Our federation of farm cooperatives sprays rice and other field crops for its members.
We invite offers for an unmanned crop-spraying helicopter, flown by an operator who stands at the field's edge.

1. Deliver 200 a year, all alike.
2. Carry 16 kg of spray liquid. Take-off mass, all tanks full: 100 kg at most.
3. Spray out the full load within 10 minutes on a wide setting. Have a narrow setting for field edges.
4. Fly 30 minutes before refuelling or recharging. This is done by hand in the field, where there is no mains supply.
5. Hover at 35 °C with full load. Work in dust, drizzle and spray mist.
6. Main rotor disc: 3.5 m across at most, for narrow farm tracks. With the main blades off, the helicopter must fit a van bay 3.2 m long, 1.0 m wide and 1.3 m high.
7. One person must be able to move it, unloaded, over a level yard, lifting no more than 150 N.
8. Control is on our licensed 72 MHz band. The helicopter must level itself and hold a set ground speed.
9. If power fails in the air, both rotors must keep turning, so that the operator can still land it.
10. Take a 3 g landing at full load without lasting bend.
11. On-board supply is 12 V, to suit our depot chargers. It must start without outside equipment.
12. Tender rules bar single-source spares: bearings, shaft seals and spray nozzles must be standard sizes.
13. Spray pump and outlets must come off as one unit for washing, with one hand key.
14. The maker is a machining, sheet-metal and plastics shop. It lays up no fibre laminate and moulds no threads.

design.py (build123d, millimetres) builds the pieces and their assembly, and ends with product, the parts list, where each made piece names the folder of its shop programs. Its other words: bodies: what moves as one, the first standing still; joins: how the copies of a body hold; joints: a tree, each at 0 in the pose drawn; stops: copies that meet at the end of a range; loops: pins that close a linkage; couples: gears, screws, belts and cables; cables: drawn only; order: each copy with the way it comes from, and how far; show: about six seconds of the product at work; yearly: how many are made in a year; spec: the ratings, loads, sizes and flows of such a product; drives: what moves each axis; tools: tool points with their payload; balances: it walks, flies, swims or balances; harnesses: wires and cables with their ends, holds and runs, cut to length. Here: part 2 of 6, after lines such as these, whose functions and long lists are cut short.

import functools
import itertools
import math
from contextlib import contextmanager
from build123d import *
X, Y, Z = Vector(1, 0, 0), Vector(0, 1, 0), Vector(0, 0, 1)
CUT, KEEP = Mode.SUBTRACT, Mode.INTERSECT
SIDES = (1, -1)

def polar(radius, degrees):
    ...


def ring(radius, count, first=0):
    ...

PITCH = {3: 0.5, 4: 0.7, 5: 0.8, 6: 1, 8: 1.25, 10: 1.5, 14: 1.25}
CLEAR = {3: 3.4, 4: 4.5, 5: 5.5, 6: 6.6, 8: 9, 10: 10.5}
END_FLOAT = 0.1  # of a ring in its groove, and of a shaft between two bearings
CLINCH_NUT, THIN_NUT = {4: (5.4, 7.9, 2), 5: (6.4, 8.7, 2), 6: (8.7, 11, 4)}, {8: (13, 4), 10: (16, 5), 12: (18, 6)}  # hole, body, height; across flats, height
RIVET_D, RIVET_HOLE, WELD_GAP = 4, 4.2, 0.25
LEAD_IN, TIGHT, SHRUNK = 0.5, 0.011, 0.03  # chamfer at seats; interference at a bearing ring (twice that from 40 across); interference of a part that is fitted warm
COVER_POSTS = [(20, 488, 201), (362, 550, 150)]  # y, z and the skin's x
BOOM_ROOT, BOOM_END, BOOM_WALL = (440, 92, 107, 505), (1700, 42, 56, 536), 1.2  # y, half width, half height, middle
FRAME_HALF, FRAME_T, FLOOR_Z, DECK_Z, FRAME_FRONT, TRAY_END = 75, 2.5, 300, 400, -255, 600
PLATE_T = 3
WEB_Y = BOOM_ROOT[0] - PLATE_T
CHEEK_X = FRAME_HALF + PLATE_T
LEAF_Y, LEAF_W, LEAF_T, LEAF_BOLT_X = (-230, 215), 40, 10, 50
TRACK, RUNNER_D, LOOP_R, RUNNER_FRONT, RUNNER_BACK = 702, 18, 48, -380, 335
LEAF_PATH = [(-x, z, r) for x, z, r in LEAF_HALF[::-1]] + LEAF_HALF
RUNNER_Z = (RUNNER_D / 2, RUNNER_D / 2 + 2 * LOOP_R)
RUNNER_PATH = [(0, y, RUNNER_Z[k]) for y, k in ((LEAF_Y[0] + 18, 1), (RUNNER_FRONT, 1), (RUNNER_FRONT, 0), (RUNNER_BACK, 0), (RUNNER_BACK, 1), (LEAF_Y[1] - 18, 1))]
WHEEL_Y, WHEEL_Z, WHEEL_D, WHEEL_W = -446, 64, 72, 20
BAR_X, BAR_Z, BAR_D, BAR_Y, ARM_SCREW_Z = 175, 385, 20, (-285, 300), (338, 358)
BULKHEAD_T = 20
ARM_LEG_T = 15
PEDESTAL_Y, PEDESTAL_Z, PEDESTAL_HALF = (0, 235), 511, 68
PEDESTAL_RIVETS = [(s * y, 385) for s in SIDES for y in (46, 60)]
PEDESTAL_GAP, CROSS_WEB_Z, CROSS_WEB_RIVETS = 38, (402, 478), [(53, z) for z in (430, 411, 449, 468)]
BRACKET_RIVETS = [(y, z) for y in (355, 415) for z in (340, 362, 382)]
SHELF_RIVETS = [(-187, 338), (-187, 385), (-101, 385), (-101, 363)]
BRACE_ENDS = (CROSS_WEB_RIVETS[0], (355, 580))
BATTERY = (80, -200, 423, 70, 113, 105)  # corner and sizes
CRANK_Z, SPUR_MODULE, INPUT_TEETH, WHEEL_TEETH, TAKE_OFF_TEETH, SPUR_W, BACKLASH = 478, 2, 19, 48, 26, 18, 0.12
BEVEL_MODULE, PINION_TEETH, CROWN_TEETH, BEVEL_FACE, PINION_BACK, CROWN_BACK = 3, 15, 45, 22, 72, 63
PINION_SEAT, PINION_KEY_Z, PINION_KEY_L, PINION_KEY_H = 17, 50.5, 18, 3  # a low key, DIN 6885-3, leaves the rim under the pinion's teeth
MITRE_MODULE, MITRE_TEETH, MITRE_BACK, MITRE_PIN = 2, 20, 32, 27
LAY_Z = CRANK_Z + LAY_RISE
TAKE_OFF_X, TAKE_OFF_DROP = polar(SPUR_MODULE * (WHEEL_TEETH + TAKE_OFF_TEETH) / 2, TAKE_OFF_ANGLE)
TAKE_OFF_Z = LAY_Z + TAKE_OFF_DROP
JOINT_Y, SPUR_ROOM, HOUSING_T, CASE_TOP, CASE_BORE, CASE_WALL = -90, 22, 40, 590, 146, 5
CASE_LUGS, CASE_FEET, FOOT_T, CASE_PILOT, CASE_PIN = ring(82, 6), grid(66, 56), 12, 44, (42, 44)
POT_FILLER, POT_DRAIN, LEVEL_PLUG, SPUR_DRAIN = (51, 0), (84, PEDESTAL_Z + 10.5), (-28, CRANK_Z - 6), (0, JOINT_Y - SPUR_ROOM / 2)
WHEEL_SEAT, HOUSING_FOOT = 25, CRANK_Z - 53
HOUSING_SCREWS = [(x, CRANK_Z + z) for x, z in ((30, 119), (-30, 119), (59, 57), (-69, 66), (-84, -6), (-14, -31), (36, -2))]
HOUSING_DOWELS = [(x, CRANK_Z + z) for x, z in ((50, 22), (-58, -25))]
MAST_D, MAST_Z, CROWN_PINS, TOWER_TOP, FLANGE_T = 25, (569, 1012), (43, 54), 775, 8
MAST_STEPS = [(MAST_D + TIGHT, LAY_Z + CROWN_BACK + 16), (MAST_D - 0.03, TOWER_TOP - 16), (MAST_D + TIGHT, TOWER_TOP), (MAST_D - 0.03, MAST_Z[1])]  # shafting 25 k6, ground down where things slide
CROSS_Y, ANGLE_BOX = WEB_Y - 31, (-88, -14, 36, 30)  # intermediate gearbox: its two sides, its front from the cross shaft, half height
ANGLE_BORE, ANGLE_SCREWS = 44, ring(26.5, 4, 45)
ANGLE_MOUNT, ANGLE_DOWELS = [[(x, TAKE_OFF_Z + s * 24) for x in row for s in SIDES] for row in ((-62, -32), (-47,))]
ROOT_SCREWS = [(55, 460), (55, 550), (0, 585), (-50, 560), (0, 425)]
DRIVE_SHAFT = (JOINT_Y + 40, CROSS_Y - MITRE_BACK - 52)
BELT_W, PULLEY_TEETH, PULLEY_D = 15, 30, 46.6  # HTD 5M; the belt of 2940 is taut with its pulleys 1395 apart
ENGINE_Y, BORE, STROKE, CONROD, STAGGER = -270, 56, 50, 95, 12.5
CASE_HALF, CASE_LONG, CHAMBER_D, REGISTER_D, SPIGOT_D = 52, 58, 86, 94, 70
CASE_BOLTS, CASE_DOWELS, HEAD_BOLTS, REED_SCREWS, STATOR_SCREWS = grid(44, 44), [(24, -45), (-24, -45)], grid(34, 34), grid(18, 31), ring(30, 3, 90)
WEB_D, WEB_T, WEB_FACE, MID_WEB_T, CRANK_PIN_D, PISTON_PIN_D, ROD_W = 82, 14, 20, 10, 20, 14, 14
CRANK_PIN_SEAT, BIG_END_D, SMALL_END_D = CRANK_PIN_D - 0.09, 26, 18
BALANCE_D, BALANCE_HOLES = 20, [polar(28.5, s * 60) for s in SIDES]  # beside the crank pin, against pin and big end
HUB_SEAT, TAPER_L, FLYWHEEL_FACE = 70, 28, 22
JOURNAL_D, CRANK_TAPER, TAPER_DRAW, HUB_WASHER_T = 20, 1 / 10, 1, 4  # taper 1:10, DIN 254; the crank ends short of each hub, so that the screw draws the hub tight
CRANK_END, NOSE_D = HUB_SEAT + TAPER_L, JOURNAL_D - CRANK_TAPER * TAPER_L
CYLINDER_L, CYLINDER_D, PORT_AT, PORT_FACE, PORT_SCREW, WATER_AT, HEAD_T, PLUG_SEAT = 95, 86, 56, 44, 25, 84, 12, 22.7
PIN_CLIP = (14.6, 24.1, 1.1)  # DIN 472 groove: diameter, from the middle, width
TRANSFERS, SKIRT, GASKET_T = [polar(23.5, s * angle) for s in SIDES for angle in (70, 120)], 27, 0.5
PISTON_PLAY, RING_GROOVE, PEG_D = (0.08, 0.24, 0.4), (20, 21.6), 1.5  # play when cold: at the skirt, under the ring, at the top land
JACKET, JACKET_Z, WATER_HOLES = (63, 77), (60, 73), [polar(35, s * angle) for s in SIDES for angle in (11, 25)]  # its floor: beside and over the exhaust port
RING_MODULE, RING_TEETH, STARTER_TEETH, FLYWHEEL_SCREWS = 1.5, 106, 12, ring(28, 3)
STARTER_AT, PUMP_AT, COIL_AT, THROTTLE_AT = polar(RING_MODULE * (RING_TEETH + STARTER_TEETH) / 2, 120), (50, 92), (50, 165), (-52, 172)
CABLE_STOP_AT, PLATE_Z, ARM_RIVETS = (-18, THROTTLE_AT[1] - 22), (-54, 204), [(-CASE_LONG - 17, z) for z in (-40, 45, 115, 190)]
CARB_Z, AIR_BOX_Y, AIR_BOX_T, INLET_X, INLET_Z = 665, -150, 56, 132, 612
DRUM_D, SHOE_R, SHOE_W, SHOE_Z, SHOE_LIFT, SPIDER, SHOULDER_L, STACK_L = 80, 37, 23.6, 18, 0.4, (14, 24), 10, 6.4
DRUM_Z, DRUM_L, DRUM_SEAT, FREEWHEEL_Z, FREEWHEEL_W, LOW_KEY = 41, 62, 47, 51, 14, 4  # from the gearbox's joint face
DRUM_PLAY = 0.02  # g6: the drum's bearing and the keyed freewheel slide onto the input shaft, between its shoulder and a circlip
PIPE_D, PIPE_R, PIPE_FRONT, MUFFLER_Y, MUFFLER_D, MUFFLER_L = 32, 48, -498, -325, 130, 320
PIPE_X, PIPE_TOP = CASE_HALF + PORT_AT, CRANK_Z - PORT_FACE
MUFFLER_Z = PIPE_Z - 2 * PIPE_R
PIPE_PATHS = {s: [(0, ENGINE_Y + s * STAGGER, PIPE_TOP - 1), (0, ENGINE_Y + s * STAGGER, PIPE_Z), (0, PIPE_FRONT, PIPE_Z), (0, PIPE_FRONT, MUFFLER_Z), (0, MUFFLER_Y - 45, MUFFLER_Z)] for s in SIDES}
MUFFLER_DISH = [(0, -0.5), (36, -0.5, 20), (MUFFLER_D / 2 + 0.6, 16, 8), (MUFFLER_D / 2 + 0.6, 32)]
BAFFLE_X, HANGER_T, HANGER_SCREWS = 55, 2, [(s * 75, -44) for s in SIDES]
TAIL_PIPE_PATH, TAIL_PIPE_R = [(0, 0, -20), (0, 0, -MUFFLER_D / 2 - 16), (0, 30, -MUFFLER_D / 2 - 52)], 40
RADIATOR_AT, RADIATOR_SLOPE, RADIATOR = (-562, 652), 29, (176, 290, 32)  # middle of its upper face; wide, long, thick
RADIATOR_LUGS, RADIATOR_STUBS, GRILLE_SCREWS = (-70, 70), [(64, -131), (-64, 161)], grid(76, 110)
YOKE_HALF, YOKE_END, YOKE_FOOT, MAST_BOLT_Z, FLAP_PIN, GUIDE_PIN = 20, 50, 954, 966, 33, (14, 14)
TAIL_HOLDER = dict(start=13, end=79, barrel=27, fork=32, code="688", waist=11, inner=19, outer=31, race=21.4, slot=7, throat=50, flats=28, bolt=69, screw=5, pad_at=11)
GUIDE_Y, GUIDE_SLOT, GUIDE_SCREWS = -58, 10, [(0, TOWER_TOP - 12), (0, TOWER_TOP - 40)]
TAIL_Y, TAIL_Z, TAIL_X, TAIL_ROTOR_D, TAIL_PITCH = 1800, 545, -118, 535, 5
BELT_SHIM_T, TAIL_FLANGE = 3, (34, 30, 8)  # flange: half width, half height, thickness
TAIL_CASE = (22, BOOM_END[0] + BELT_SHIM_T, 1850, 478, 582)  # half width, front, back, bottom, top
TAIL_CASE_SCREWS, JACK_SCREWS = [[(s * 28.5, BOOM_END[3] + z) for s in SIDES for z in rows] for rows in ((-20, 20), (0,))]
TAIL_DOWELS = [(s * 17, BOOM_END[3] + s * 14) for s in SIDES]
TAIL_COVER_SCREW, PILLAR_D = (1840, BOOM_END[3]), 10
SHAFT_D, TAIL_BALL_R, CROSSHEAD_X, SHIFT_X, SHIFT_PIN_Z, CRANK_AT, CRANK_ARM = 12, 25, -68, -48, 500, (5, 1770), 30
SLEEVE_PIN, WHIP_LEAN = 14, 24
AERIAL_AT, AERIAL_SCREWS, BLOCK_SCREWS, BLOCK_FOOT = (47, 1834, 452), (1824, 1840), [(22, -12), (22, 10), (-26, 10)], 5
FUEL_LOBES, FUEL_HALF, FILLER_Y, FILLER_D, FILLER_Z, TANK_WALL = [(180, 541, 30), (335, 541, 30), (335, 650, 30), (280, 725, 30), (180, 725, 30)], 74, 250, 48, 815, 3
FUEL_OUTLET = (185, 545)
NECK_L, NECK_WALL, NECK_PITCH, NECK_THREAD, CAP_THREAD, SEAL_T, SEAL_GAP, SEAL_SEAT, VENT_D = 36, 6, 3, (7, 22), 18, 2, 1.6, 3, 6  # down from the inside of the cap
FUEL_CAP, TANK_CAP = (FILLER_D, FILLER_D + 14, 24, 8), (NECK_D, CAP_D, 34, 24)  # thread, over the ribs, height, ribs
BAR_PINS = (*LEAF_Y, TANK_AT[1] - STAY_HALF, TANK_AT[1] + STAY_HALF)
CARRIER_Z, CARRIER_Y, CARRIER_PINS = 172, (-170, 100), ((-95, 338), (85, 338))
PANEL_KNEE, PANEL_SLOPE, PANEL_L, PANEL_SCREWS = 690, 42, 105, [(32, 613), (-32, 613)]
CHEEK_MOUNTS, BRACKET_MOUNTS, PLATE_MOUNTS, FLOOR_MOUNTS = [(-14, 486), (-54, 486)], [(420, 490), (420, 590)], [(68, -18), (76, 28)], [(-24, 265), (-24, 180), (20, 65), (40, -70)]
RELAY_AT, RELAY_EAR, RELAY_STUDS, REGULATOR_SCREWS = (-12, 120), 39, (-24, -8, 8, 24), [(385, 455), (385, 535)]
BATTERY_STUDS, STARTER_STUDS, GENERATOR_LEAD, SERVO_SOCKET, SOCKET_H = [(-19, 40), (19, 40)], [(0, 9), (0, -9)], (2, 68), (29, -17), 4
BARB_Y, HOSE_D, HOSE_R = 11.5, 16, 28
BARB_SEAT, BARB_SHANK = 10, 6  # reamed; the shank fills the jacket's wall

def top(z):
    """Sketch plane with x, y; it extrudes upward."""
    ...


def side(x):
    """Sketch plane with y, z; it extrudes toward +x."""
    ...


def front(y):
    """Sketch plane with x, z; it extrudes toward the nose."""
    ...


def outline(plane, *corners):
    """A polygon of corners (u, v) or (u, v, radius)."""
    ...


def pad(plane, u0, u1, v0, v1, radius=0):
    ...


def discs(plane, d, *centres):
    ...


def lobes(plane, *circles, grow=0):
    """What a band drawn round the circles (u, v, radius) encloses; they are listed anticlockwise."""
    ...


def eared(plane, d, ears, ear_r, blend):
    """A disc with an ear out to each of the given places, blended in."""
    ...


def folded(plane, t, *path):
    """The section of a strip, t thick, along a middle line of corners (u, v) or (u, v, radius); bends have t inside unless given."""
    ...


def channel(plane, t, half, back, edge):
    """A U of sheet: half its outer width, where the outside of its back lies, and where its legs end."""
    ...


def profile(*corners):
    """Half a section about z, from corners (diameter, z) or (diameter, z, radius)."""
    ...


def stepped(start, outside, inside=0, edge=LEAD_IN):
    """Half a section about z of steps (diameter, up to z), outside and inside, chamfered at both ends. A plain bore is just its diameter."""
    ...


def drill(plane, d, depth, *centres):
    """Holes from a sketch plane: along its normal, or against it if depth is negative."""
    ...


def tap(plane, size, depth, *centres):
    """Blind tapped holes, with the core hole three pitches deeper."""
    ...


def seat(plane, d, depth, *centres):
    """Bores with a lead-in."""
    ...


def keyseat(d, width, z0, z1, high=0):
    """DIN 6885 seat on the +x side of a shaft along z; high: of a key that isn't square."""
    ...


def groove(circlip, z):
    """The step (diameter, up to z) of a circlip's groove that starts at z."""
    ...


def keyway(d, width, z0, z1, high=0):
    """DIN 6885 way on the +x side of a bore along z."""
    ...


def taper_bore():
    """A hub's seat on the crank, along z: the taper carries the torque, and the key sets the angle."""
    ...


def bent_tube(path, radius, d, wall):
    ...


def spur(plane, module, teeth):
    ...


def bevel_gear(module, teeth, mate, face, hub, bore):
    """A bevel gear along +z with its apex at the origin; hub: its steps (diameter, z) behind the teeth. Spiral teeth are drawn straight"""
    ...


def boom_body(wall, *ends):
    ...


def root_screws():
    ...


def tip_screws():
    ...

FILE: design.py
def make_pedestal():
    """Stands astride the frame: one under the gearbox, one under the fuel tank."""
    with BuildPart() as pedestal:
        extrude(channel(front(PEDESTAL_HALF), PLATE_T, CHEEK_X, PEDESTAL_Z, 377), 2 * PEDESTAL_HALF)
        extrude(pad(side(-CHEEK_X), -PEDESTAL_GAP, PEDESTAL_GAP, 320, 465, 20), 2 * CHEEK_X, mode=CUT)
        drill(side(-CHEEK_X), RIVET_HOLE, 2 * CHEEK_X, *PEDESTAL_RIVETS, *[(s * y, z) for s in SIDES for y, z in CROSS_WEB_RIVETS])
        drill(side(-CHEEK_X), CLEAR[5], 2 * CHEEK_X, COVER_POSTS[0][:2])
        drill(side(-CHEEK_X), 5, 2 * CHEEK_X, *CHEEK_MOUNTS)
        drill(top(PEDESTAL_Z), CLINCH_NUT[6][0], -PLATE_T, *CASE_FEET)
        drill(top(PEDESTAL_Z), CASE_PILOT, -PLATE_T)
        drill(top(PEDESTAL_Z), 6.2, -PLATE_T, CASE_PIN)
    return pedestal.part


def make_cross_web():
    """Two of them box the gearbox's pedestal in against sway; the harness passes under their arch."""
    low, high = CROSS_WEB_Z
    with BuildPart() as web:
        extrude(channel(top(low), PLATE_T, FRAME_HALF, PEDESTAL_GAP, PEDESTAL_HALF), high - low)
        extrude(pad(front(PEDESTAL_GAP), -64, 64, low - 20, low + 32, 12), -PLATE_T, mode=CUT)
        extrude(pad(front(PEDESTAL_GAP), -42, 42, high - 14, high + 20, 10), -PLATE_T, mode=CUT)
        drill(side(-FRAME_HALF), RIVET_HOLE, 2 * FRAME_HALF, *CROSS_WEB_RIVETS)
    return web.part


def make_boom_bracket():
    with BuildPart() as bracket:
        extrude(channel(top(330), PLATE_T, CHEEK_X, BOOM_ROOT[0], 338), 290)
        extrude(outline(side(-CHEEK_X), (338, 330, 8), (450, 330), (450, 620), (420, 620), (338, 592, 8)), 2 * CHEEK_X, mode=KEEP)
        extrude(pad(side(-CHEEK_X), 362, 425, 410, 440, 10), 2 * CHEEK_X, mode=CUT)
        extrude(pad(side(-CHEEK_X), 330, 450, TAKE_OFF_Z - 33, TAKE_OFF_Z + 32), 9, mode=CUT)
        drill(side(-CHEEK_X), RIVET_HOLE, 2 * CHEEK_X, *BRACKET_RIVETS, BRACE_ENDS[1])
        drill(side(-CHEEK_X), CLEAR[5], 2 * CHEEK_X, COVER_POSTS[1][:2])
        drill(side(CHEEK_X), CLINCH_NUT[6][0], -PLATE_T, *REGULATOR_SCREWS)
        drill(side(CHEEK_X), 5, -PLATE_T, *BRACKET_MOUNTS)
        web = front(BOOM_ROOT[0])
        extrude(pad(web, -16, 30, TAKE_OFF_Z - 36, TAKE_OFF_Z + 38, 8), PLATE_T, mode=CUT)
        extrude(pad(web, -58, 58, 310, 385, 10), PLATE_T, mode=CUT)
        drill(web, CLEAR[5], PLATE_T, *ANGLE_MOUNT)
        drill(web, 5.2, PLATE_T, *ANGLE_DOWELS)
        drill(web, CLEAR[6], PLATE_T, *ROOT_SCREWS)
        drill(web, CLINCH_NUT[4][0], PLATE_T, *PANEL_SCREWS)
    return bracket.part


def make_brace():
    with BuildPart() as brace:
        extrude(lobes(side(0), *[(*end, 9) for end in BRACE_ENDS]), PLATE_T)
        drill(side(0), RIVET_HOLE, PLATE_T, *BRACE_ENDS)
    return brace.part


def make_battery_shelf():
    x, y, z, wide, long, _ = BATTERY
    with BuildPart() as shelf:
        extrude(folded(front(y + long), PLATE_T, (FRAME_HALF + PLATE_T / 2, 327), (FRAME_HALF + PLATE_T / 2, z - PLATE_T / 2), (x + wide, z - PLATE_T / 2)), long)
        extrude(pad(side(FRAME_HALF), CARRIER_Y[0] - 4, 0, 300, 353, 8), PLATE_T, mode=CUT)  # clears the pump carrier
        drill(side(FRAME_HALF), RIVET_HOLE, PLATE_T, *SHELF_RIVETS)
    return shelf.part


def make_leaf():
    with BuildPart() as leaf:
        extrude(folded(front(LEAF_W / 2), LEAF_T, *LEAF_PATH), LEAF_W)
        drill(top(FLOOR_Z), CLEAR[8], -LEAF_T, (LEAF_BOLT_X, 0), (-LEAF_BOLT_X, 0))
        drill(side(-TRACK / 2), 6, TRACK, *[(0, z) for z in RUNNER_Z])
    return leaf.part


def make_runner():
    with BuildPart() as runner:
        bent_tube(RUNNER_PATH, LOOP_R, RUNNER_D, 2)
        drill(side(-RUNNER_D), CLEAR[6], 2 * RUNNER_D, *[(y, z) for y in LEAF_Y for z in RUNNER_Z])
    return runner.part


def make_runner_saddle():
    with BuildPart() as saddle:
        extrude(pad(top(-15), 5, 14, -8.5, 8.5), 30)
        drill(top(-15), RUNNER_D, 30)
        drill(side(0), CLEAR[6], 14)
    return saddle.part


def make_wheel_lug():
    """Welded to the side of the runner's front loop."""
    with BuildPart() as lug:
        extrude(lobes(side(0), (WHEEL_Y, WHEEL_Z, 11), (RUNNER_FRONT + 2, 40, 6), (RUNNER_FRONT + 2, 74, 6)), 6)
        drill(side(0), 6, 6, (WHEEL_Y, WHEEL_Z))
    return lug.part


def make_wheel():
    with BuildPart() as wheel:
        revolve(profile((10, 0), (WHEEL_D, 0, 7), (WHEEL_D, WHEEL_W, 7), (44, WHEEL_W), (38, WHEEL_W - 4.8), (10, WHEEL_W - 4.8)), Axis.Z)
    return wheel.part


def make_bar_arm():
    with BuildPart() as arm:
        extrude(outline(front(7), (FRAME_HALF, 329), (FRAME_HALF + ARM_LEG_T, 329), (FRAME_HALF + ARM_LEG_T, BAR_Z - 16, 5), (BAR_X + 16, BAR_Z - 16, 15),
                        (BAR_X + 16, BAR_Z + 16, 15), (BAR_X - 20, BAR_Z + 16, 20), (FRAME_HALF, BAR_Z + 6)), 14)
        seat(front(7), BAR_D + 0.1, 14, (BAR_X, BAR_Z))
        drill(side(FRAME_HALF), CLEAR[6], ARM_LEG_T, *[(0, z) for z in ARM_SCREW_Z])
        drill(top(BAR_Z - 16), 5, 32, (BAR_X, 0))
    return arm.part


def make_tube(d, wall, length):
    with BuildPart() as tube:
        extrude(discs(top(0), d), length)
        drill(top(0), d - 2 * wall, length)
    return tube.part


def make_tank_bar():
    tube = make_tube(BAR_D, 2, BAR_Y[1] - BAR_Y[0])
    with BuildPart() as bar:
        add(tube)
        drill(side(-BAR_D), 5, 2 * BAR_D, *[(0, y - BAR_Y[0]) for y in BAR_PINS])
    return bar.part


# ---------------------------------------------------------------- main gearbox
def gear_case_casting(stock=0):
    """The pot for the bevel pair, with the back wall of the spur room; stock lies on the faces that are machined."""
    floor = PEDESTAL_Z + CASE_WALL
    wall = [(-96, CRANK_Z - 20, 20), (-50, CRANK_Z - 44, 20), (30, CRANK_Z - 44, 20), (66, CRANK_Z + 10, 20), (66, LAY_Z + 66, 60), (-46, LAY_Z + 66, 40), (-96, CRANK_Z + 48, 20)]
    with BuildPart() as case:
        extrude(outline(front(JOINT_Y + 16), *wall), 6)
        extrude(pad(top(PEDESTAL_Z), -100, 100, -100, 0), 120, mode=CUT)
        extrude(outline(front(JOINT_Y + 10), *wall), 10 + stock)
        extrude(eared(top(PEDESTAL_Z - stock), CASE_BORE + 2 * CASE_WALL, CASE_LUGS, 8, 4), CASE_TOP - PEDESTAL_Z + 2 * stock)
        extrude(pad(top(PEDESTAL_Z - stock), -44, 44, JOINT_Y + 5, -60), CASE_TOP - PEDESTAL_Z + 2 * stock)
        for x, y in CASE_FEET:
            extrude(lobes(top(PEDESTAL_Z - stock), (0.75 * x, 0.75 * y, 13), (x, y, 8)), FOOT_T + stock)
        extrude(pad(top(PEDESTAL_Z - stock), -11, 11, 60, POT_DRAIN[0], 3), 21 + stock)
        extrude(discs(top(PEDESTAL_Z), CASE_PILOT - 0.2 + 2 * stock), -PLATE_T - stock)
        drill(top(floor), CASE_BORE - 2, 100)
        extrude(discs(top(floor), 16, CASE_PIN), 20)
    return case.part


def make_gear_case():
    """Oil poured into the pot stands over the pinion's lowest teeth, and spills through the roller bearing into the spur room, up to the level plug."""
    face = front(JOINT_Y)
    with BuildPart() as case:
        add(gear_case_casting())
        drill(top(CASE_TOP), CASE_BORE, -5)
        tap(top(CASE_TOP), 6, -16, *CASE_LUGS)
        drill(top(PEDESTAL_Z), CLEAR[6], FOOT_T, *CASE_FEET)
        drill(top(PEDESTAL_Z), 6 - SHRUNK, 17.5, CASE_PIN)
        drill(top(PEDESTAL_Z), 5.8, 19, CASE_PIN)
        drill(front(POT_DRAIN[0]), 10, 14, (0, POT_DRAIN[1]))
        drill(face, 10, -16, LEVEL_PLUG)
        drill(face, 9, -24, (0, LAY_Z + 33))  # oil way: what the spur wheel throws runs back into the pot
        seat(face, 47 - 2 * TIGHT, -14, (0, LAY_Z))
        drill(face, 40, -24, (0, LAY_Z))
        seat(face, 32, -10, (0, CRANK_Z))
        drill(face, 27, -12, (0, CRANK_Z))
        seat(face, 28, -8, (TAKE_OFF_X, TAKE_OFF_Z))
        drill(face, 22, -16, (TAKE_OFF_X, TAKE_OFF_Z))
        for x, z in HOUSING_SCREWS:
            drill(face, 5, -16 if z < PEDESTAL_Z else -10, (x, z))
        drill(face, 6, -16, *HOUSING_DOWELS)
    return case.part


def make_clutch_housing():
    """Closes the spur room, and carries the engine on its bell."""
    face, bell = front(JOINT_Y), front(JOINT_Y - HOUSING_T)
    floor, mouth = face.offset(SPUR_ROOM), front(ENGINE_Y + CASE_LONG).shift_origin((0, ENGINE_Y + CASE_LONG, CRANK_Z))
    length = JOINT_Y - HOUSING_T - ENGINE_Y - CASE_LONG
    with BuildPart() as housing:
        extrude(lobes(face, (0, LAY_Z, 66), (TAKE_OFF_X, TAKE_OFF_Z, 44), (-44, HOUSING_FOOT + 9, 9), (44, HOUSING_FOOT + 9, 9)), HOUSING_T)
        extrude(eared(mouth, REGISTER_D + 8, CASE_BOLTS, 7, 11), -length)
        seat(mouth, REGISTER_D, -length)
        extrude(lobes(face, (0, LAY_Z, 53), (TAKE_OFF_X, TAKE_OFF_Z, 31), (0, CRANK_Z, 27.5)), SPUR_ROOM, mode=CUT)
        seat(floor, 47, 14, (0, LAY_Z))
        drill(floor, 38, 15, (0, LAY_Z))
        seat(floor, 47, 12, (0, CRANK_Z))
        seat(floor, 28, 8, (TAKE_OFF_X, TAKE_OFF_Z))
        drill(floor, 22, 10, (TAKE_OFF_X, TAKE_OFF_Z))
        drill(bell, 35, -HOUSING_T, (0, CRANK_Z))
        drill(face, CLEAR[5], HOUSING_T, *HOUSING_SCREWS)
        drill(face, 6.1, 12, *HOUSING_DOWELS)
        drill(face, 5.9, 14, *HOUSING_DOWELS)
        drill(top(HOUSING_FOOT), 10, 12, SPUR_DRAIN)
        drill(top(HOUSING_FOOT), 10 - PITCH[10], 32, SPUR_DRAIN)
        tap(mouth, 6, -14, *CASE_BOLTS)
    return housing.part


def mast_tower_casting(stock=0):
    low = LAY_Z + CROWN_BACK
    with BuildPart() as tower:
        extrude(eared(top(CASE_TOP - stock), CASE_BORE + 2 * CASE_WALL, CASE_LUGS, 8, 4), FLANGE_T + stock)
        extrude(discs(top(CASE_TOP - 4 - stock), CASE_BORE - 0.06 + 2 * stock), 5)
        revolve(profile((0, CASE_TOP), (84, CASE_TOP), (84, CASE_TOP + FLANGE_T), (64, low + 12), (62, TOWER_TOP + stock), (0, TOWER_TOP + stock)), Axis.Z)
        extrude(pad(top(CASE_TOP), -5, 5, GUIDE_Y + PLATE_T, -20, 1), TOWER_TOP - CASE_TOP + stock)
        revolve(profile((0, CASE_TOP - 6), (134, CASE_TOP - 6), (134, CASE_TOP + 1), (70, CASE_TOP + 1), (58, low - 2), (46, low - 2), (46, TOWER_TOP + 2), (0, TOWER_TOP + 2)), Axis.Z, mode=CUT)
    return tower.part


def make_mast_tower():
    with BuildPart() as tower:
        add(mast_tower_casting())
        seat(top(LAY_Z + CROWN_BACK - 2), 52 - TIGHT, 17)
        seat(top(TOWER_TOP), 52 - TIGHT, -15)
        drill(top(CASE_TOP), CLEAR[6], FLANGE_T, *CASE_LUGS)
        drill(top(CASE_TOP), 10, FLANGE_T, POT_FILLER)
        tap(front(GUIDE_Y + PLATE_T), 5, -12, *GUIDE_SCREWS)
    return tower.part


def make_mast():
    with BuildPart() as mast:
        revolve(stepped(MAST_Z[0], MAST_STEPS, edge=0), Axis.Z)
        drill(side(-MAST_D), 8, 2 * MAST_D, (0, LAY_Z + CROWN_PINS[0]))
        drill(front(MAST_D), 8, 2 * MAST_D, (0, LAY_Z + CROWN_PINS[1]))
        drill(front(MAST_D), 10.1, 2 * MAST_D, (0, MAST_BOLT_Z))
    return mast.part


def make_mast_collar():
    with BuildPart() as collar:
        revolve(stepped(0, [(32, 2), (42, 14)], MAST_D), Axis.Z)
        drill(side(0), 6, 21, (0, 8))
    return collar.part


def make_crown_wheel():
    with BuildPart() as wheel:
        bevel_gear(BEVEL_MODULE, CROWN_TEETH, PINION_TEETH, BEVEL_FACE, [(126, 34), (45, 34), (45, CROWN_BACK - 3), (32, CROWN_BACK - 3), (32, CROWN_BACK)], MAST_D)
        drill(side(-25), 8, 50, (0, CROWN_PINS[0]))
        drill(front(25), 8, 50, (0, CROWN_PINS[1]))
    return wheel.part


def make_bevel_pinion():
    with BuildPart() as pinion:
        bevel_gear(BEVEL_MODULE, PINION_TEETH, CROWN_TEETH, BEVEL_FACE, [(28, PINION_BACK - 2), (28, PINION_BACK)], PINION_SEAT)
        keyway(PINION_SEAT, 5, 40, PINION_BACK, PINION_KEY_H)
    return pinion.part


def make_layshaft():
    """z runs from the mast toward the nose."""
    gear, end = -JOINT_Y, SPUR_ROOM - JOINT_Y
    with BuildPart() as shaft:
        revolve(stepped(48.5, [(PINION_SEAT + SHRUNK, PINION_BACK), (20 + TIGHT, gear), (29, gear + 2), (WHEEL_SEAT + SHRUNK, end), (17 + TIGHT, end + 14)]), Axis.Z)
        keyseat(PINION_SEAT, 5, PINION_KEY_Z, PINION_KEY_Z + PINION_KEY_L, PINION_KEY_H)
        keyseat(WHEEL_SEAT, 6, gear + 3, gear + 3 + SPUR_W)
        tap(top(48.5), 5, 12)
    return shaft.part


def make_spur_wheel():
    """Shrunk on its seat, which alone carries three times the layshaft's 58 N m; the key backs it up."""
    with BuildPart() as wheel:
        extrude(spur(top(0), SPUR_MODULE, WHEEL_TEETH), SPUR_W)
        seat(top(0), WHEEL_SEAT, SPUR_W)
        drill(top(0), 16, SPUR_W, *ring(30, 6, 30))
        keyway(WHEEL_SEAT, 6, 0, SPUR_W)
    return wheel.part


def make_input_shaft():
    """z runs from the gearbox's joint face toward the nose. Its rear bearing is small enough to go in on the shaft, past the spur wheel."""
    clip = FREEWHEEL_Z + FREEWHEEL_W
    with BuildPart() as shaft:
        revolve(stepped(-10, [(12 + TIGHT, 0), (18, 2), (30, SPUR_ROOM), (25 + TIGHT, DRUM_Z), (25 - DRUM_PLAY, FREEWHEEL_Z), (20 - DRUM_PLAY, clip), groove("DIN 471 20", clip), (19.9, clip + 3.5)]), Axis.Z)
        keyseat(20, 6, clip - 16.5, clip - 0.5, LOW_KEY)
        extrude(spur(top(2), SPUR_MODULE, INPUT_TEETH), SPUR_W)
    return shaft.part


def make_take_off_shaft():
    with BuildPart() as shaft:
        revolve(stepped(-36, [(SHAFT_D + TIGHT, 0), (16, SPUR_ROOM), (SHAFT_D + TIGHT, SPUR_ROOM + 8)]), Axis.Z)
        extrude(spur(top(2), SPUR_MODULE, TAKE_OFF_TEETH), SPUR_W)
    return shaft.part


def make_end_washer(d, hole, t):
    with BuildPart() as washer:
        extrude(discs(top(0), d), t)
        drill(top(0), hole, t)
    return washer.part


# ---------------------------------------------------------------- clutch
def make_clutch_drum():
    """Runs on a ball bearing of its own beside the keyed freewheel; a lip and a snap ring shut both in."""
    clip = FREEWHEEL_Z + FREEWHEEL_W
    bore = [(42, DRUM_Z + 2), (DRUM_SEAT - 2 * TIGHT, clip), groove("SB 47", clip), (DRUM_SEAT + 0.1, clip + 4), (DRUM_D, DRUM_Z + DRUM_L)]
    with BuildPart() as drum:
        revolve(stepped(DRUM_Z, [(58, clip), (DRUM_D + 8, DRUM_Z + DRUM_L)], bore), Axis.Z)
        keyway(DRUM_SEAT, 3, DRUM_Z, clip + 4)
    return drum.part


def make_clutch_spider():
    half, reach = SPIDER
    with BuildPart() as spider:
        extrude(discs(top(0), 76), 6)
        extrude(pad(top(6), -half, half, -reach, reach, 4), TAPER_L - 6)
        taper_bore()
        for s in SIDES:
            drill(front(s * reach), 5, s * 10.8, (0, SHOE_Z))
            drill(front(s * reach), 5 - PITCH[5], s * 12.2, (0, SHOE_Z))
    return spider.part


def make_clutch_shoe():
    """Slides out along the spider's block against 590 N of disc springs: it takes hold at 3400 rpm, and carries 34 N m at 6350."""
    half, reach = SPIDER
    with BuildPart() as shoe:
        extrude(discs(top(-SHOE_W / 2), 2 * SHOE_R), SHOE_W)
        extrude(pad(top(-SHOE_W / 2), -40, 40, 6, 40), SHOE_W, mode=KEEP)
        extrude(pad(top(-SHOE_W / 2), -half - 0.1, half + 0.1, 0, reach + SHOE_LIFT, 3.5), SHOE_W, mode=CUT)
        drill(front(0), 6.2, -SHOE_R)
        drill(front(reach + SHOULDER_L - STACK_L), 13, -SHOE_R)
    return shoe.part


def make_clutch_lining():
    half = SHOE_W / 2 - 1
    with BuildPart() as lining:
        revolve(stepped(-half, [(DRUM_D, half)], 2 * SHOE_R, 0), Axis.Z)
        extrude(outline(top(-half), (0, 0), polar(90, 30), polar(90, 150)), SHOE_W, mode=KEEP)
        drill(front(0), 13, -DRUM_D)
    return lining.part


# ---------------------------------------------------------------- engine
def make_crankcase_half():
    """The rear half as drawn; the front half is the same piece, turned round."""
    split = front(0)
    with BuildPart() as case:
        extrude(pad(split, -CASE_HALF, CASE_HALF, -CASE_HALF, CASE_HALF, 6), -CASE_LONG)
        extrude(discs(front(CASE_LONG), REGISTER_D - 0.06), -PLATE_T)
        drill(split, CHAMBER_D, -35)
        seat(front(35), 47 - 2 * TIGHT, -14)
        drill(split, 35, -CASE_LONG - PLATE_T)
        drill(split, CLEAR[6], -CASE_LONG, *CASE_BOLTS)
        drill(split, 6, -11, *CASE_DOWELS)
        drill(split, 5.8, -13, *CASE_DOWELS)
        for s in SIDES:
            drill(side(s * CASE_HALF), SPIGOT_D, -s * 24, (s * STAGGER, 0))
            tap(side(s * CASE_HALF), 8, -s * 15, *[(s * STAGGER + y, z) for y, z in HEAD_BOLTS if y > 0])
        drill(top(CASE_HALF), 28, -14)
        tap(top(CASE_HALF), 5, -8, *[p for p in REED_SCREWS if p[1] > 0])
        tap(front(CASE_LONG + PLATE_T), 4, 10, *STATOR_SCREWS)
    return case.part


def make_crank_half():
    shoulder, end = HUB_SEAT - WEB_FACE, CRANK_END - WEB_FACE - TAPER_DRAW
    journal, tip = JOURNAL_D + TIGHT, NOSE_D + CRANK_TAPER * (TAPER_DRAW + LEAD_IN)
    with BuildPart() as crank:
        revolve(profile((0, 0), (WEB_D - 2 * LEAD_IN, 0), (WEB_D, LEAD_IN), (WEB_D, WEB_T), (27, WEB_T), (27, WEB_T + 1), (journal, WEB_T + 1),
                        (journal, shoulder - TIGHT / CRANK_TAPER), (tip, end - LEAD_IN), (tip - 2 * LEAD_IN, end), (0, end)), Axis.Z)
        seat(top(0), CRANK_PIN_SEAT, WEB_T, (STROKE / 2, 0))
        drill(top(0), BALANCE_D, WEB_T, *BALANCE_HOLES)
        keyseat(NOSE_D, 5, shoulder + 5, shoulder + 25)
        tap(top(end), 8, -17)
    return crank.part


def make_centre_web():
    with BuildPart() as web:
        extrude(lobes(top(0), (STROKE / 2, 0, 17), (0, 0, 24), (-STROKE / 2, 0, 17), (0, 0, 24)), MID_WEB_T)
        drill(top(0), CRANK_PIN_SEAT, MID_WEB_T, (STROKE / 2, 0), (-STROKE / 2, 0))
    return web.part


def make_crank_pin():
    with BuildPart() as pin:
        revolve(stepped(0, [(CRANK_PIN_D, WEB_FACE + WEB_T + MID_WEB_T / 2)]), Axis.Z)
    return pin.part


def make_connecting_rod(stock=0):
    """Its eyes are hardened and ground, as the outer races of the needle cages."""
    with BuildPart() as rod:
        with BuildSketch(top(-ROD_W / 2)) as plan:
            Circle(17)
            with Locations((CONROD, 0)):
                Circle(12)
            Polygon((0, -9), (CONROD, -7), (CONROD, 7), (0, 9), align=None)
            fillet([p for p in plan.vertices() if 1 < abs(p.Y) < 10], 10)
        extrude(amount=ROD_W)
        for s in SIDES:
            extrude(lobes(top(s * ROD_W / 2), (25, 0, 5), (CONROD - 21, 0, 4)), -s * 4.5, mode=CUT)
        drill(top(-ROD_W / 2), BIG_END_D - 2 * stock, ROD_W)
        drill(top(-ROD_W / 2), SMALL_END_D - 2 * stock, ROD_W, (CONROD, 0))
    return rod.part


def piston_casting(stock=0):
    with BuildPart() as piston:
        revolve(profile((0, -11), (49, -11), (49, -SKIRT - stock), (BORE + 2 * stock, -SKIRT - stock), (BORE + 2 * stock, 26 + stock), (0, 26 + stock)), Axis.Z)
        extrude(pad(top(-11), -21, 21, -ROD_W / 2 - 0.5, ROD_W / 2 + 0.5, 6), 28, mode=CUT)
    return piston.part


def make_piston():
    """z runs from its pin to its crown. It tapers toward the crown, which runs hottest; a peg keeps the ring's gap on the wall that has no port."""
    (skirt, land, crown), (low, high) = [BORE - play for play in PISTON_PLAY], RING_GROOVE
    with BuildPart() as piston:
        add(piston_casting())
        revolve(profile((0, -SKIRT), (skirt - 1, -SKIRT), (skirt, LEAD_IN - SKIRT), (skirt, -6), (land, low),
                        (skirt - 5, low), (skirt - 5, high), (crown, high), (crown, 26 - LEAD_IN), (crown - 1, 26), (0, 26)), Axis.Z, mode=KEEP)
        drill(front(BORE / 2), PISTON_PIN_D - SHRUNK, BORE)
        for s in SIDES:
            drill(front(s * PIN_CLIP[1]), PIN_CLIP[0], -s * PIN_CLIP[2])
        drill(side(-BORE / 2), PEG_D, 8, (0, (low + high) / 2))
    return piston.part


def cylinder_casting(stock=0):
    """z runs out from the crankcase; the exhaust pad is on +x. Four transfer passages rise beside the bore, and the water jacket reaches down to the ports."""
    with BuildPart() as cylinder:
        extrude(eared(top(-stock), CYLINDER_D, HEAD_BOLTS, 8, 5), CYLINDER_L + 2 * stock)
        extrude(pad(top(-stock), 20, PORT_FACE, -34, 34, 3), CYLINDER_L + 2 * stock)
        extrude(pad(top(-stock), -PORT_FACE, -20, -20, 20, 2), CYLINDER_L + 2 * stock)
        extrude(discs(top(-4 - stock), SPIGOT_D - 0.1 + 2 * stock), 5)
        drill(top(-6), BORE - 2 * stock, CYLINDER_L + 10)
        drill(top(-6), 20, PORT_AT + 6, *TRANSFERS)
        revolve(stepped(JACKET_Z[1], [(JACKET[1], CYLINDER_L + 2)], JACKET[0], 0), Axis.Z, mode=CUT)
        revolve(stepped(JACKET_Z[0], [(JACKET[1], JACKET_Z[1])], JACKET[0], 0).rotate(Axis.Z, 60), Axis.Z, 240, mode=CUT)
        for s in SIDES:  # two ribs part the jacket, so that the water crosses from inlet to outlet through the head
            extrude(pad(top(JACKET_Z[0]), s * 31, s * 40, -2, 2), CYLINDER_L + stock - JACKET_Z[0])
    return cylinder.part


def make_cylinder():
    with BuildPart() as cylinder:
        add(cylinder_casting())
        seat(top(-4), BORE, 4)
        drill(top(0), CLEAR[8], CYLINDER_L, *HEAD_BOLTS)
        drill(side(PORT_FACE), 24, -22, (0, PORT_AT))
        tap(side(PORT_FACE), 6, -12.2, (PORT_SCREW, PORT_AT), (-PORT_SCREW, PORT_AT))
        drill(side(-PORT_FACE), BARB_SEAT, 9.5, (BARB_Y, WATER_AT), (-BARB_Y, WATER_AT))
    return cylinder.part


def make_head_gasket():
    with BuildPart() as gasket:
        extrude(eared(top(0), CYLINDER_D, HEAD_BOLTS, 8, 7), GASKET_T)
        drill(top(0), BORE + 1, GASKET_T)
        drill(top(0), CLEAR[8], GASKET_T, *HEAD_BOLTS)
        drill(top(0), 6.5, GASKET_T, *WATER_HOLES)
        drill(top(0), 1.5, GASKET_T, *[(-x, y) for x, y in WATER_HOLES[::2]])  # air bleeds at the top
    return gasket.part


def cylinder_head_casting(stock=0):
    """The water goes once round the combustion chamber, from one side of the rib to the other."""
    with BuildPart() as head:
        extrude(eared(top(-stock), CYLINDER_D, HEAD_BOLTS, 8, 7), HEAD_T + stock)
        revolve(profile((0, HEAD_T), (82.5, HEAD_T), (82.5, HEAD_T + 7, 3), (40, HEAD_T + 7), (36, PLUG_SEAT), (36, PLUG_SEAT + stock), (0, PLUG_SEAT + stock)), Axis.Z)
        revolve(profile((0, -2), (48, -2), (48, 0), (22, 10), (0, 10)), Axis.Z, mode=CUT)
        revolve(stepped(-2, [(JACKET[1], HEAD_T + 3)], JACKET[0], 0), Axis.Z, mode=CUT)
        extrude(pad(top(-stock), 31, 40, -2, 2), HEAD_T + 3 + stock)
    return head.part


def make_cylinder_head():
    with BuildPart() as head:
        add(cylinder_head_casting())
        drill(top(0), 14, PLUG_SEAT)  # spark plug seat M14 x 1.25, reach 12.7
        drill(top(0), CLEAR[8], HEAD_T, *HEAD_BOLTS)
    return head.part


def make_starter_gear():
    with BuildPart() as gear:
        extrude(spur(top(0), RING_MODULE, RING_TEETH), 6)
        drill(top(0), 34.2, 6)
        drill(top(0), 26, 6, *ring(56, 9))
        drill(top(0), CLEAR[6], 6, *FLYWHEEL_SCREWS)
    return gear.part


def radiator_place():
    return Pos(0, *RADIATOR_AT) * Rot(RADIATOR_SLOPE, 0, 0)


def radiator_lugs():
    return [tuple((radiator_place() * Pos(0, y, -RADIATOR[2] / 2)).position)[1:] for y in RADIATOR_LUGS]


def make_engine_plate():
    """Carries starter, water pump, ignition unit, throttle servo and the radiator's arms. Drawn about the engine's middle."""
    half, face = RADIATOR[0] / 2, front(-CASE_LONG)
    with BuildPart() as plate:
        extrude(channel(top(PLATE_Z[0]), PLATE_T, half, -CASE_LONG, -CASE_LONG - 26), PLATE_Z[1] - PLATE_Z[0])
        drill(side(-half), RIVET_HOLE, 2 * half, *ARM_RIVETS)
        drill(face, REGISTER_D + 0.4, PLATE_T)
        drill(face, CLEAR[6], PLATE_T, *CASE_BOLTS)
        drill(face, CLINCH_NUT[6][0], PLATE_T, *HANGER_SCREWS)
        drill(face, 26.4, PLATE_T, STARTER_AT)
        drill(face, CLEAR[5], PLATE_T, CABLE_STOP_AT)
        drill(face, 5, PLATE_T, *PLATE_MOUNTS)
        drill(face, 12, PLATE_T, GENERATOR_LEAD)
        drill(face, CLEAR[5], PLATE_T, *[(x + s * 19, z) for x, z in (STARTER_AT, PUMP_AT, COIL_AT) for s in SIDES])
        servo_window(Plane((THROTTLE_AT[0], -CASE_LONG, THROTTLE_AT[1]), x_dir=-Z, z_dir=-Y), PLATE_T)
    return plate.part


def make_radiator_arm():
    low, high = [(y - ENGINE_Y, z - CRANK_Z) for y, z in radiator_lugs()]
    foot, head = PLATE_Z
    with BuildPart() as arm:
        extrude(outline(side(0), (-65, foot, 3), (-82, foot, 6), (low[0] - 14, low[1] - 8, 6), (low[0] - 14, low[1] + 6, 6), (high[0] - 4, head, 6), (-65, head, 3)), PLATE_T)
        extrude(outline(side(0), (-85, -26, 8), (low[0] + 26, low[1] - 2, 6), (high[0] + 8, 180, 8), (-85, 180, 8)), PLATE_T, mode=CUT)
        drill(side(0), CLEAR[5], PLATE_T, low, high)
        drill(side(0), RIVET_HOLE, PLATE_T, *ARM_RIVETS)
    return arm.part


def make_exhaust_flange(t=5, bore=PIPE_D + WELD_GAP):
    with BuildPart() as flange:
        extrude(lobes(top(0), (0, PORT_SCREW, 9), (0, 0, 21), (0, -PORT_SCREW, 9), (0, 0, 21)), t)
        drill(top(0), bore, t)
        drill(top(0), CLEAR[6], t, (0, PORT_SCREW), (0, -PORT_SCREW))
    return flange.part


def make_exhaust_gasket():
    return make_exhaust_flange(GASKET_T, 26)


def make_exhaust_pipe(hand):
    with BuildPart() as pipe:
        bent_tube(PIPE_PATHS[hand], PIPE_R, PIPE_D, 1.5)
    return pipe.part


def make_muffler_shell():
    """Lies across the aircraft; the pipes enter its front, and the tail pipe leaves its underside."""
    with BuildPart() as shell:
        extrude(discs(side(-MUFFLER_L / 2), MUFFLER_D), MUFFLER_L)
        drill(side(-MUFFLER_L / 2), MUFFLER_D - 2, MUFFLER_L)
        drill(front(0), PIPE_D + WELD_GAP, MUFFLER_D, (PIPE_X, 0), (-PIPE_X, 0))
        drill(top(0), 25 + WELD_GAP, -MUFFLER_D)
    return shell.part


def make_muffler_baffle():
    """Two of them part an expansion chamber for each cylinder from the tail pipe's chamber in the middle."""
    with BuildPart() as baffle:
        extrude(discs(top(0), MUFFLER_D - 2 - WELD_GAP), 1)
        drill(top(0), 8, 1, *ring(48, 16))
    return baffle.part


def make_muffler_hanger():
    """Welded along the muffler's top and screwed to the engine plate, so that the pipes carry no weight."""
    face, (x, z) = ENGINE_Y - CASE_LONG - PLATE_T, HANGER_SCREWS[0]
    foot, head = MUFFLER_Z + math.sqrt((MUFFLER_D / 2) ** 2 - (face - MUFFLER_Y) ** 2), CRANK_Z + z + 9
    edge = [(x + 6.5, foot), (x + 6.5, head, 5), (x - 10, head, 5), (x - 20, foot + 18, 10)]
    with BuildPart() as hanger:
        extrude(outline(front(face), *edge, *[(-c[0], *c[1:]) for c in edge[::-1]]), HANGER_T)
        drill(front(face), CLEAR[6], HANGER_T, *[(x, CRANK_Z + z) for x, z in HANGER_SCREWS])
    return hanger.part

def make_muffler_end():
    with BuildPart() as end:
        revolve(folded(Plane.XZ, 1, *MUFFLER_DISH), Axis.Z)
    return end.part


def make_tail_pipe():
    with BuildPart() as pipe:
        bent_tube(TAIL_PIPE_PATH, TAIL_PIPE_R, 25, 1.5)
    return pipe.part


def air_box_body(wall):
    edge = [(INLET_X - wall, 578 + wall, 14 - wall), (INLET_X - wall, 650 - wall / 2, 20 - wall), (70 - wall / 2, 715 - wall, 20 - wall)]
    arch = [(50 + wall / 2, 632 + wall, 14 + wall), (84 + wall / 2, 578 + wall, 14 - wall)]
    with BuildPart() as body:
        extrude(outline(front(AIR_BOX_T / 2 - wall), *arch, *edge, *[(-x, z, r) for x, z, r in (arch + edge)[::-1]]), AIR_BOX_T - 2 * wall)
        fillet([e for face in body.faces().filter_by(Axis.Y) for e in face.edges()], 8 - wall)
    return body.part


def make_air_cleaner():
    with BuildPart() as box:
        add(air_box_body(0))
        add(air_box_body(TANK_WALL), mode=CUT)
        drill(front(-AIR_BOX_T / 2), 40, -5, (0, CARB_Z))
        for s in SIDES:
            drill(side(s * INLET_X), 36, -s * 5, (0, INLET_Z))
    return box.part


def make_air_inlet():
    with BuildPart() as inlet:
        revolve(profile((30, -8), (35, -8), (37.2, -4.6), (37.2, -3.8), (36, -3.8), (36, 0), (68, 0), (68, 14, 4), (48, 14), (42, 11), (42, 3), (30, 3)), Axis.Z)
    return inlet.part


def fuel_tank_body(wall, past=0):
    with BuildPart() as body:
        extrude(lobes(side(wall - FUEL_HALF), *FUEL_LOBES, grow=-wall), 2 * (FUEL_HALF - wall))
        fillet([e for face in body.faces().filter_by(Axis.X) for e in face.edges()], 20 - wall)
        extrude(discs(top(700), FILLER_D - 2 * wall, (0, FILLER_Y)), FILLER_Z - NECK_L + past - 700)
        fillet(body.edges(Select.NEW), 1 + wall)
    return body.part


def make_fuel_tank():
    with BuildPart() as tank:
        add(fuel_tank_body(0))
        add(fuel_tank_body(TANK_WALL, 1), mode=CUT)
        drill(side(-FUEL_HALF), 12, 5, FUEL_OUTLET)
    return tank.part


def make_neck(d):
    """A tank's threaded neck, butt-welded to its moulded stub; z = 0 is the inside of the cap."""
    nose, inside = d - 4, d - 2 * NECK_WALL
    with BuildPart() as neck:
        revolve(profile((inside, -NECK_L), (d, -NECK_L), (d, -NECK_THREAD[0] - 1), (nose, 1 - NECK_THREAD[0]), (nose, -SEAL_GAP), (inside, -SEAL_GAP)), Axis.Z)
    return neck.part


def make_cap_seal(neck):
    return make_end_washer(neck - NECK_PITCH + 0.4, neck - 2 * NECK_WALL - 4, SEAL_T)


def cap_moulding(neck, outside, high, ribs):
    """A screw cap with grip ribs, before its thread is cut; the seal's seat and the thread's core are moulded to size."""
    core = neck - NECK_PITCH
    with BuildPart() as cap:
        revolve(profile((0, 0), (core, 0), (core, -SEAL_SEAT), (core + 0.3, 2 - CAP_THREAD), (neck + 1, -CAP_THREAD - 0.5), (neck + 1.6, 3 - high), (neck + 7.6, 3 - high), (neck + 5.4, 3, 3), (0, 3)), Axis.Z)
        ends = [pad(top(z), neck / 2 + 2, outside / 2 - lean, lean / 2 - 1.4, 1.4 - lean / 2).outer_wire() for z, lean in ((3 - high, 0), (-1, 1))]
        with PolarLocations(0, ribs):
            add(Solid.make_loft(ends))
    return cap.part


def make_cap(neck, *sizes):
    moulding = cap_moulding(neck, *sizes)
    with BuildPart() as cap:
        add(moulding)
        drill(top(-SEAL_SEAT), neck, -CAP_THREAD)
        drill(top(-SEAL_SEAT), neck + 1, SEAL_SEAT - NECK_THREAD[0])  # the thread's relief
        drill(top(0), VENT_D, 3)
    return cap.part


def make_fuel_cap():
    return make_cap(*FUEL_CAP)


# ---------------------------------------------------------------- tail drive
def make_drive_shaft():
    with BuildPart() as shaft:
        extrude(discs(top(0), SHAFT_D), DRIVE_SHAFT[1] - DRIVE_SHAFT[0])
    return shaft.part


def make_intermediate_case():
    """Drawn about the point where its two shafts meet. It is packed with grease through the plug on top, and its bearings are sealed."""
    outer, inner, fore, half = ANGLE_BOX[0] - TAKE_OFF_X, ANGLE_BOX[1] - TAKE_OFF_X, *ANGLE_BOX[2:]
    back = front(WEB_Y - CROSS_Y).shift_origin((-TAKE_OFF_X, WEB_Y - CROSS_Y, -TAKE_OFF_Z))
    with BuildPart() as case:
        extrude(pad(side(outer), -fore, WEB_Y - CROSS_Y, -half, half, 2), inner - outer)
        seat(side(outer), ANGLE_BORE, inner - outer - 10)
        drill(side(outer), 28, inner - outer - 2)
        drill(side(outer), 22, inner - outer)
        seat(front(-fore), ANGLE_BORE, -fore + 6)
        tap(side(outer), 4, 9, *ANGLE_SCREWS)
        tap(front(-fore), 4, -9, *ANGLE_SCREWS)
        tap(back, 5, 9, *ANGLE_MOUNT)
        drill(back, 5 - SHRUNK, 9.5, *ANGLE_DOWELS)
        drill(back, 4.8, 11, *ANGLE_DOWELS)
        drill(top(half), 10, -12)
    return case.part


def make_input_quill():
    fore = ANGLE_BOX[2]
    with BuildPart() as quill:
        revolve(stepped(MITRE_BACK, [(ANGLE_BORE - 0.04, fore), (60, fore + 5), (36, MITRE_BACK + 28)], [(28, MITRE_BACK + 8), (22, MITRE_BACK + 20), (28, MITRE_BACK + 28)]), Axis.Z)
        drill(top(fore), CLEAR[4], 5, *ANGLE_SCREWS)
    return quill.part


def make_bearing_cap():
    face = TAKE_OFF_X - ANGLE_BOX[0]
    with BuildPart() as cap:
        revolve(stepped(MITRE_BACK, [(ANGLE_BORE - 0.04, face), (60, face + 5), (36, MITRE_BACK + 14)], [(28, MITRE_BACK + 8), (22, MITRE_BACK + 10), (0, MITRE_BACK + 14)]), Axis.Z)
        drill(top(face), CLEAR[4], 5, *ANGLE_SCREWS)
    return cap.part


def make_mitre_gear():
    with BuildPart() as gear:
        bevel_gear(MITRE_MODULE, MITRE_TEETH, MITRE_TEETH, 9, [(24, 23), (24, MITRE_BACK - 1), (16, MITRE_BACK - 1), (16, MITRE_BACK)], SHAFT_D)
        drill(side(-12), 4, 24, (0, MITRE_PIN))
    return gear.part


def make_quill_shaft():
    with BuildPart() as shaft:
        revolve(stepped(16, [(SHAFT_D + TIGHT, MITRE_BACK + 28), (16, MITRE_BACK + 31), (SHAFT_D, MITRE_BACK + 48)]), Axis.Z)
        drill(side(-12), 4, 24, (0, MITRE_PIN))
    return shaft.part


def make_cross_shaft():
    with BuildPart() as shaft:
        revolve(stepped(TAKE_OFF_X - 19, [(SHAFT_D + TIGHT, TAKE_OFF_X - ANGLE_BOX[1] + 10), (16, -20), (SHAFT_D + TIGHT, MITRE_BACK + 8)]), Axis.Z)
        drill(side(-12), 4, 24, (0, MITRE_PIN), (0, TAKE_OFF_X))
    return shaft.part


def make_pulley():
    half = BELT_W / 2 + 1
    with BuildPart() as pulley:
        extrude(discs(top(-half), PULLEY_D), 2 * half)
        drill(top(-half), 3.2, 2 * half, *ring(PULLEY_D / 2 - 0.6, PULLEY_TEETH))
        for s in SIDES:
            extrude(discs(top(s * half), PULLEY_D + 6), s * 1.5)
        drill(top(-12), SHAFT_D, 24)
        drill(side(-30), 4, 60)
    return pulley.part


def make_tail_belt():
    wheels = (CROSS_Y, TAKE_OFF_Z, PULLEY_D / 2), (TAIL_Y, TAIL_Z, PULLEY_D / 2)
    with BuildPart() as belt:  # its teeth are left out
        extrude(lobes(side(-BELT_W / 2), *wheels, grow=1.8), BELT_W)
        extrude(lobes(side(-BELT_W / 2), *wheels), BELT_W, mode=CUT)
    return belt.part


def make_root_bulkhead():
    face = front(BOOM_ROOT[0])
    with BuildPart() as bulkhead:
        add(boom_body(BOOM_WALL + 0.2, BOOM_ROOT[0], BOOM_ROOT[0] + BULKHEAD_T))  # tapered, so that the cone slides on until it is tight
        extrude(pad(face, -20, 42, 440, 570, 18), -BULKHEAD_T, mode=CUT)
        drill(face, CLEAR[5], -BULKHEAD_T, *ANGLE_MOUNT)
        drill(face, 6, -BULKHEAD_T, *ROOT_SCREWS)
        for plane in root_screws():
            tap(plane, 5, -14)
    return bulkhead.part


def belt_window(plane):
    return pad(plane, -12, 12, TAIL_Z - 34, TAIL_Z + 29, 6)


def make_tail_bulkhead():
    face = front(BOOM_END[0])
    with BuildPart() as bulkhead:
        add(boom_body(BOOM_WALL + 0.1, BOOM_END[0] - BULKHEAD_T, BOOM_END[0]))
        extrude(belt_window(face), BULKHEAD_T, mode=CUT)
        drill(face, 5, BULKHEAD_T, *TAIL_CASE_SCREWS)
        drill(face, 5 - SHRUNK, BULKHEAD_T, *TAIL_DOWELS)
        for plane in tip_screws():
            tap(plane, 5, -11)
    return bulkhead.part


def make_belt_shim():
    """Two jack screws push the tail case aft on its dowels until the belt is taut; a shim of the gap's thickness then slides in from each side."""
    face, (half, high, _), z = front(TAIL_CASE[1]), TAIL_FLANGE, BOOM_END[3]
    with BuildPart() as shim:
        extrude(pad(face, 21, half + 2, z - high, z + high, 2), BELT_SHIM_T)
        for x, at_z in (*TAIL_CASE_SCREWS[:2], JACK_SCREWS[0]):
            extrude(lobes(face, (x, at_z, CLEAR[5] / 2), (0, at_z, CLEAR[5] / 2)), BELT_SHIM_T, mode=CUT)
    return shim.part


def make_tail_case():
    (half, fore, aft, low, high), (wide, tall, thick) = TAIL_CASE, TAIL_FLANGE
    with BuildPart() as case:
        extrude(pad(side(-half), fore, aft, low, high), 2 * half)
        extrude(pad(front(fore), -wide, wide, BOOM_END[3] - tall, BOOM_END[3] + tall), -thick)
        extrude(pad(top(high), -12, 12, fore + 18, TAIL_Y + 31, 8), TAIL_Z - 34 - high, mode=CUT)
        extrude(belt_window(front(fore)), -28, mode=CUT)
        extrude(pad(side(-half), fore + 22, TAIL_Y - 26, low + 18, high - 12, 10), 2 * half, mode=CUT)
        for s in SIDES:
            seat(side(s * half), 28, -s * 8, (TAIL_Y, TAIL_Z))
            tap(side(s * half), 5, -s * 12, TAIL_COVER_SCREW)
        drill(side(-half), 22, 2 * half, (TAIL_Y, TAIL_Z))
        drill(side(-half), 5 - SHRUNK, 2 * half, (TAIL_Y, SHIFT_PIN_Z))
        drill(front(fore), CLEAR[5], -thick, *TAIL_CASE_SCREWS)
        drill(front(fore), 5, -thick, *JACK_SCREWS)
        drill(front(fore), 5.1, -17, *TAIL_DOWELS)
        tap(top(low), 4, 11, CRANK_AT)
        tap(top(low), 5, 14, *[(0, y) for y in AERIAL_SCREWS])
    return case.part


def make_tail_shaft():
    """z runs from the middle of the boom out to the tail rotor. Its end stands proud of the bearing, so that the end screw clamps no balls."""
    half = TAIL_CASE[0]
    with BuildPart() as shaft:
        revolve(stepped(-half - END_FLOAT, [(SHAFT_D + TIGHT, half), (16, half + 3), (SHAFT_D - 0.04, 11 - TAIL_X)]), Axis.Z)
        drill(side(-12), 4, 24)
        drill(front(12), 4, 24, (0, -TAIL_X))
        drill(front(12), 3, 24, (0, SLEEVE_PIN - CROSSHEAD_X))
        tap(top(-half - END_FLOAT), 5, 12)
    return shaft.part


def make_pitch_sleeve():
    """Slides on the tail shaft, turned by a pin in its slot; z = 0 is the middle of the crosshead. Bearing and crosshead lie between its flange and a circlip."""
    ring_at = CROSSHEAD_X - SHIFT_X
    with BuildPart() as sleeve:
        revolve(stepped(ring_at - 5, [(19.5, ring_at - 2.5), (17 + TIGHT, ring_at + 2.3), (16 + SHRUNK, 4), groove("DIN 471 16", 4), (15.95, SLEEVE_PIN + 11)], SHAFT_D, 0.3), Axis.Z)
        extrude(lobes(front(12), (0, SLEEVE_PIN - 5.5, 1.55), (0, SLEEVE_PIN + 5.5, 1.55)), 24, mode=CUT)
    return sleeve.part


def make_crosshead():
    half, end, hub = TAIL_HOLDER["pad_at"], TAIL_BALL_R + 6, SHIFT_X - 2.5 - CROSSHEAD_X
    with BuildPart() as crosshead:
        extrude(outline(top(-4), (end, -half, 2), (end, 1, 2), (8, half, 8), (-end, half, 2), (-end, -1, 2), (-8, -half, 8)), 8)
        extrude(discs(top(0), 19.5), hub)
        seat(top(hub), 16, -hub - 4)
        for s in SIDES:
            tap(front(-s * half), 4, -s * 7.5, (s * TAIL_BALL_R, 0))
    return crosshead.part
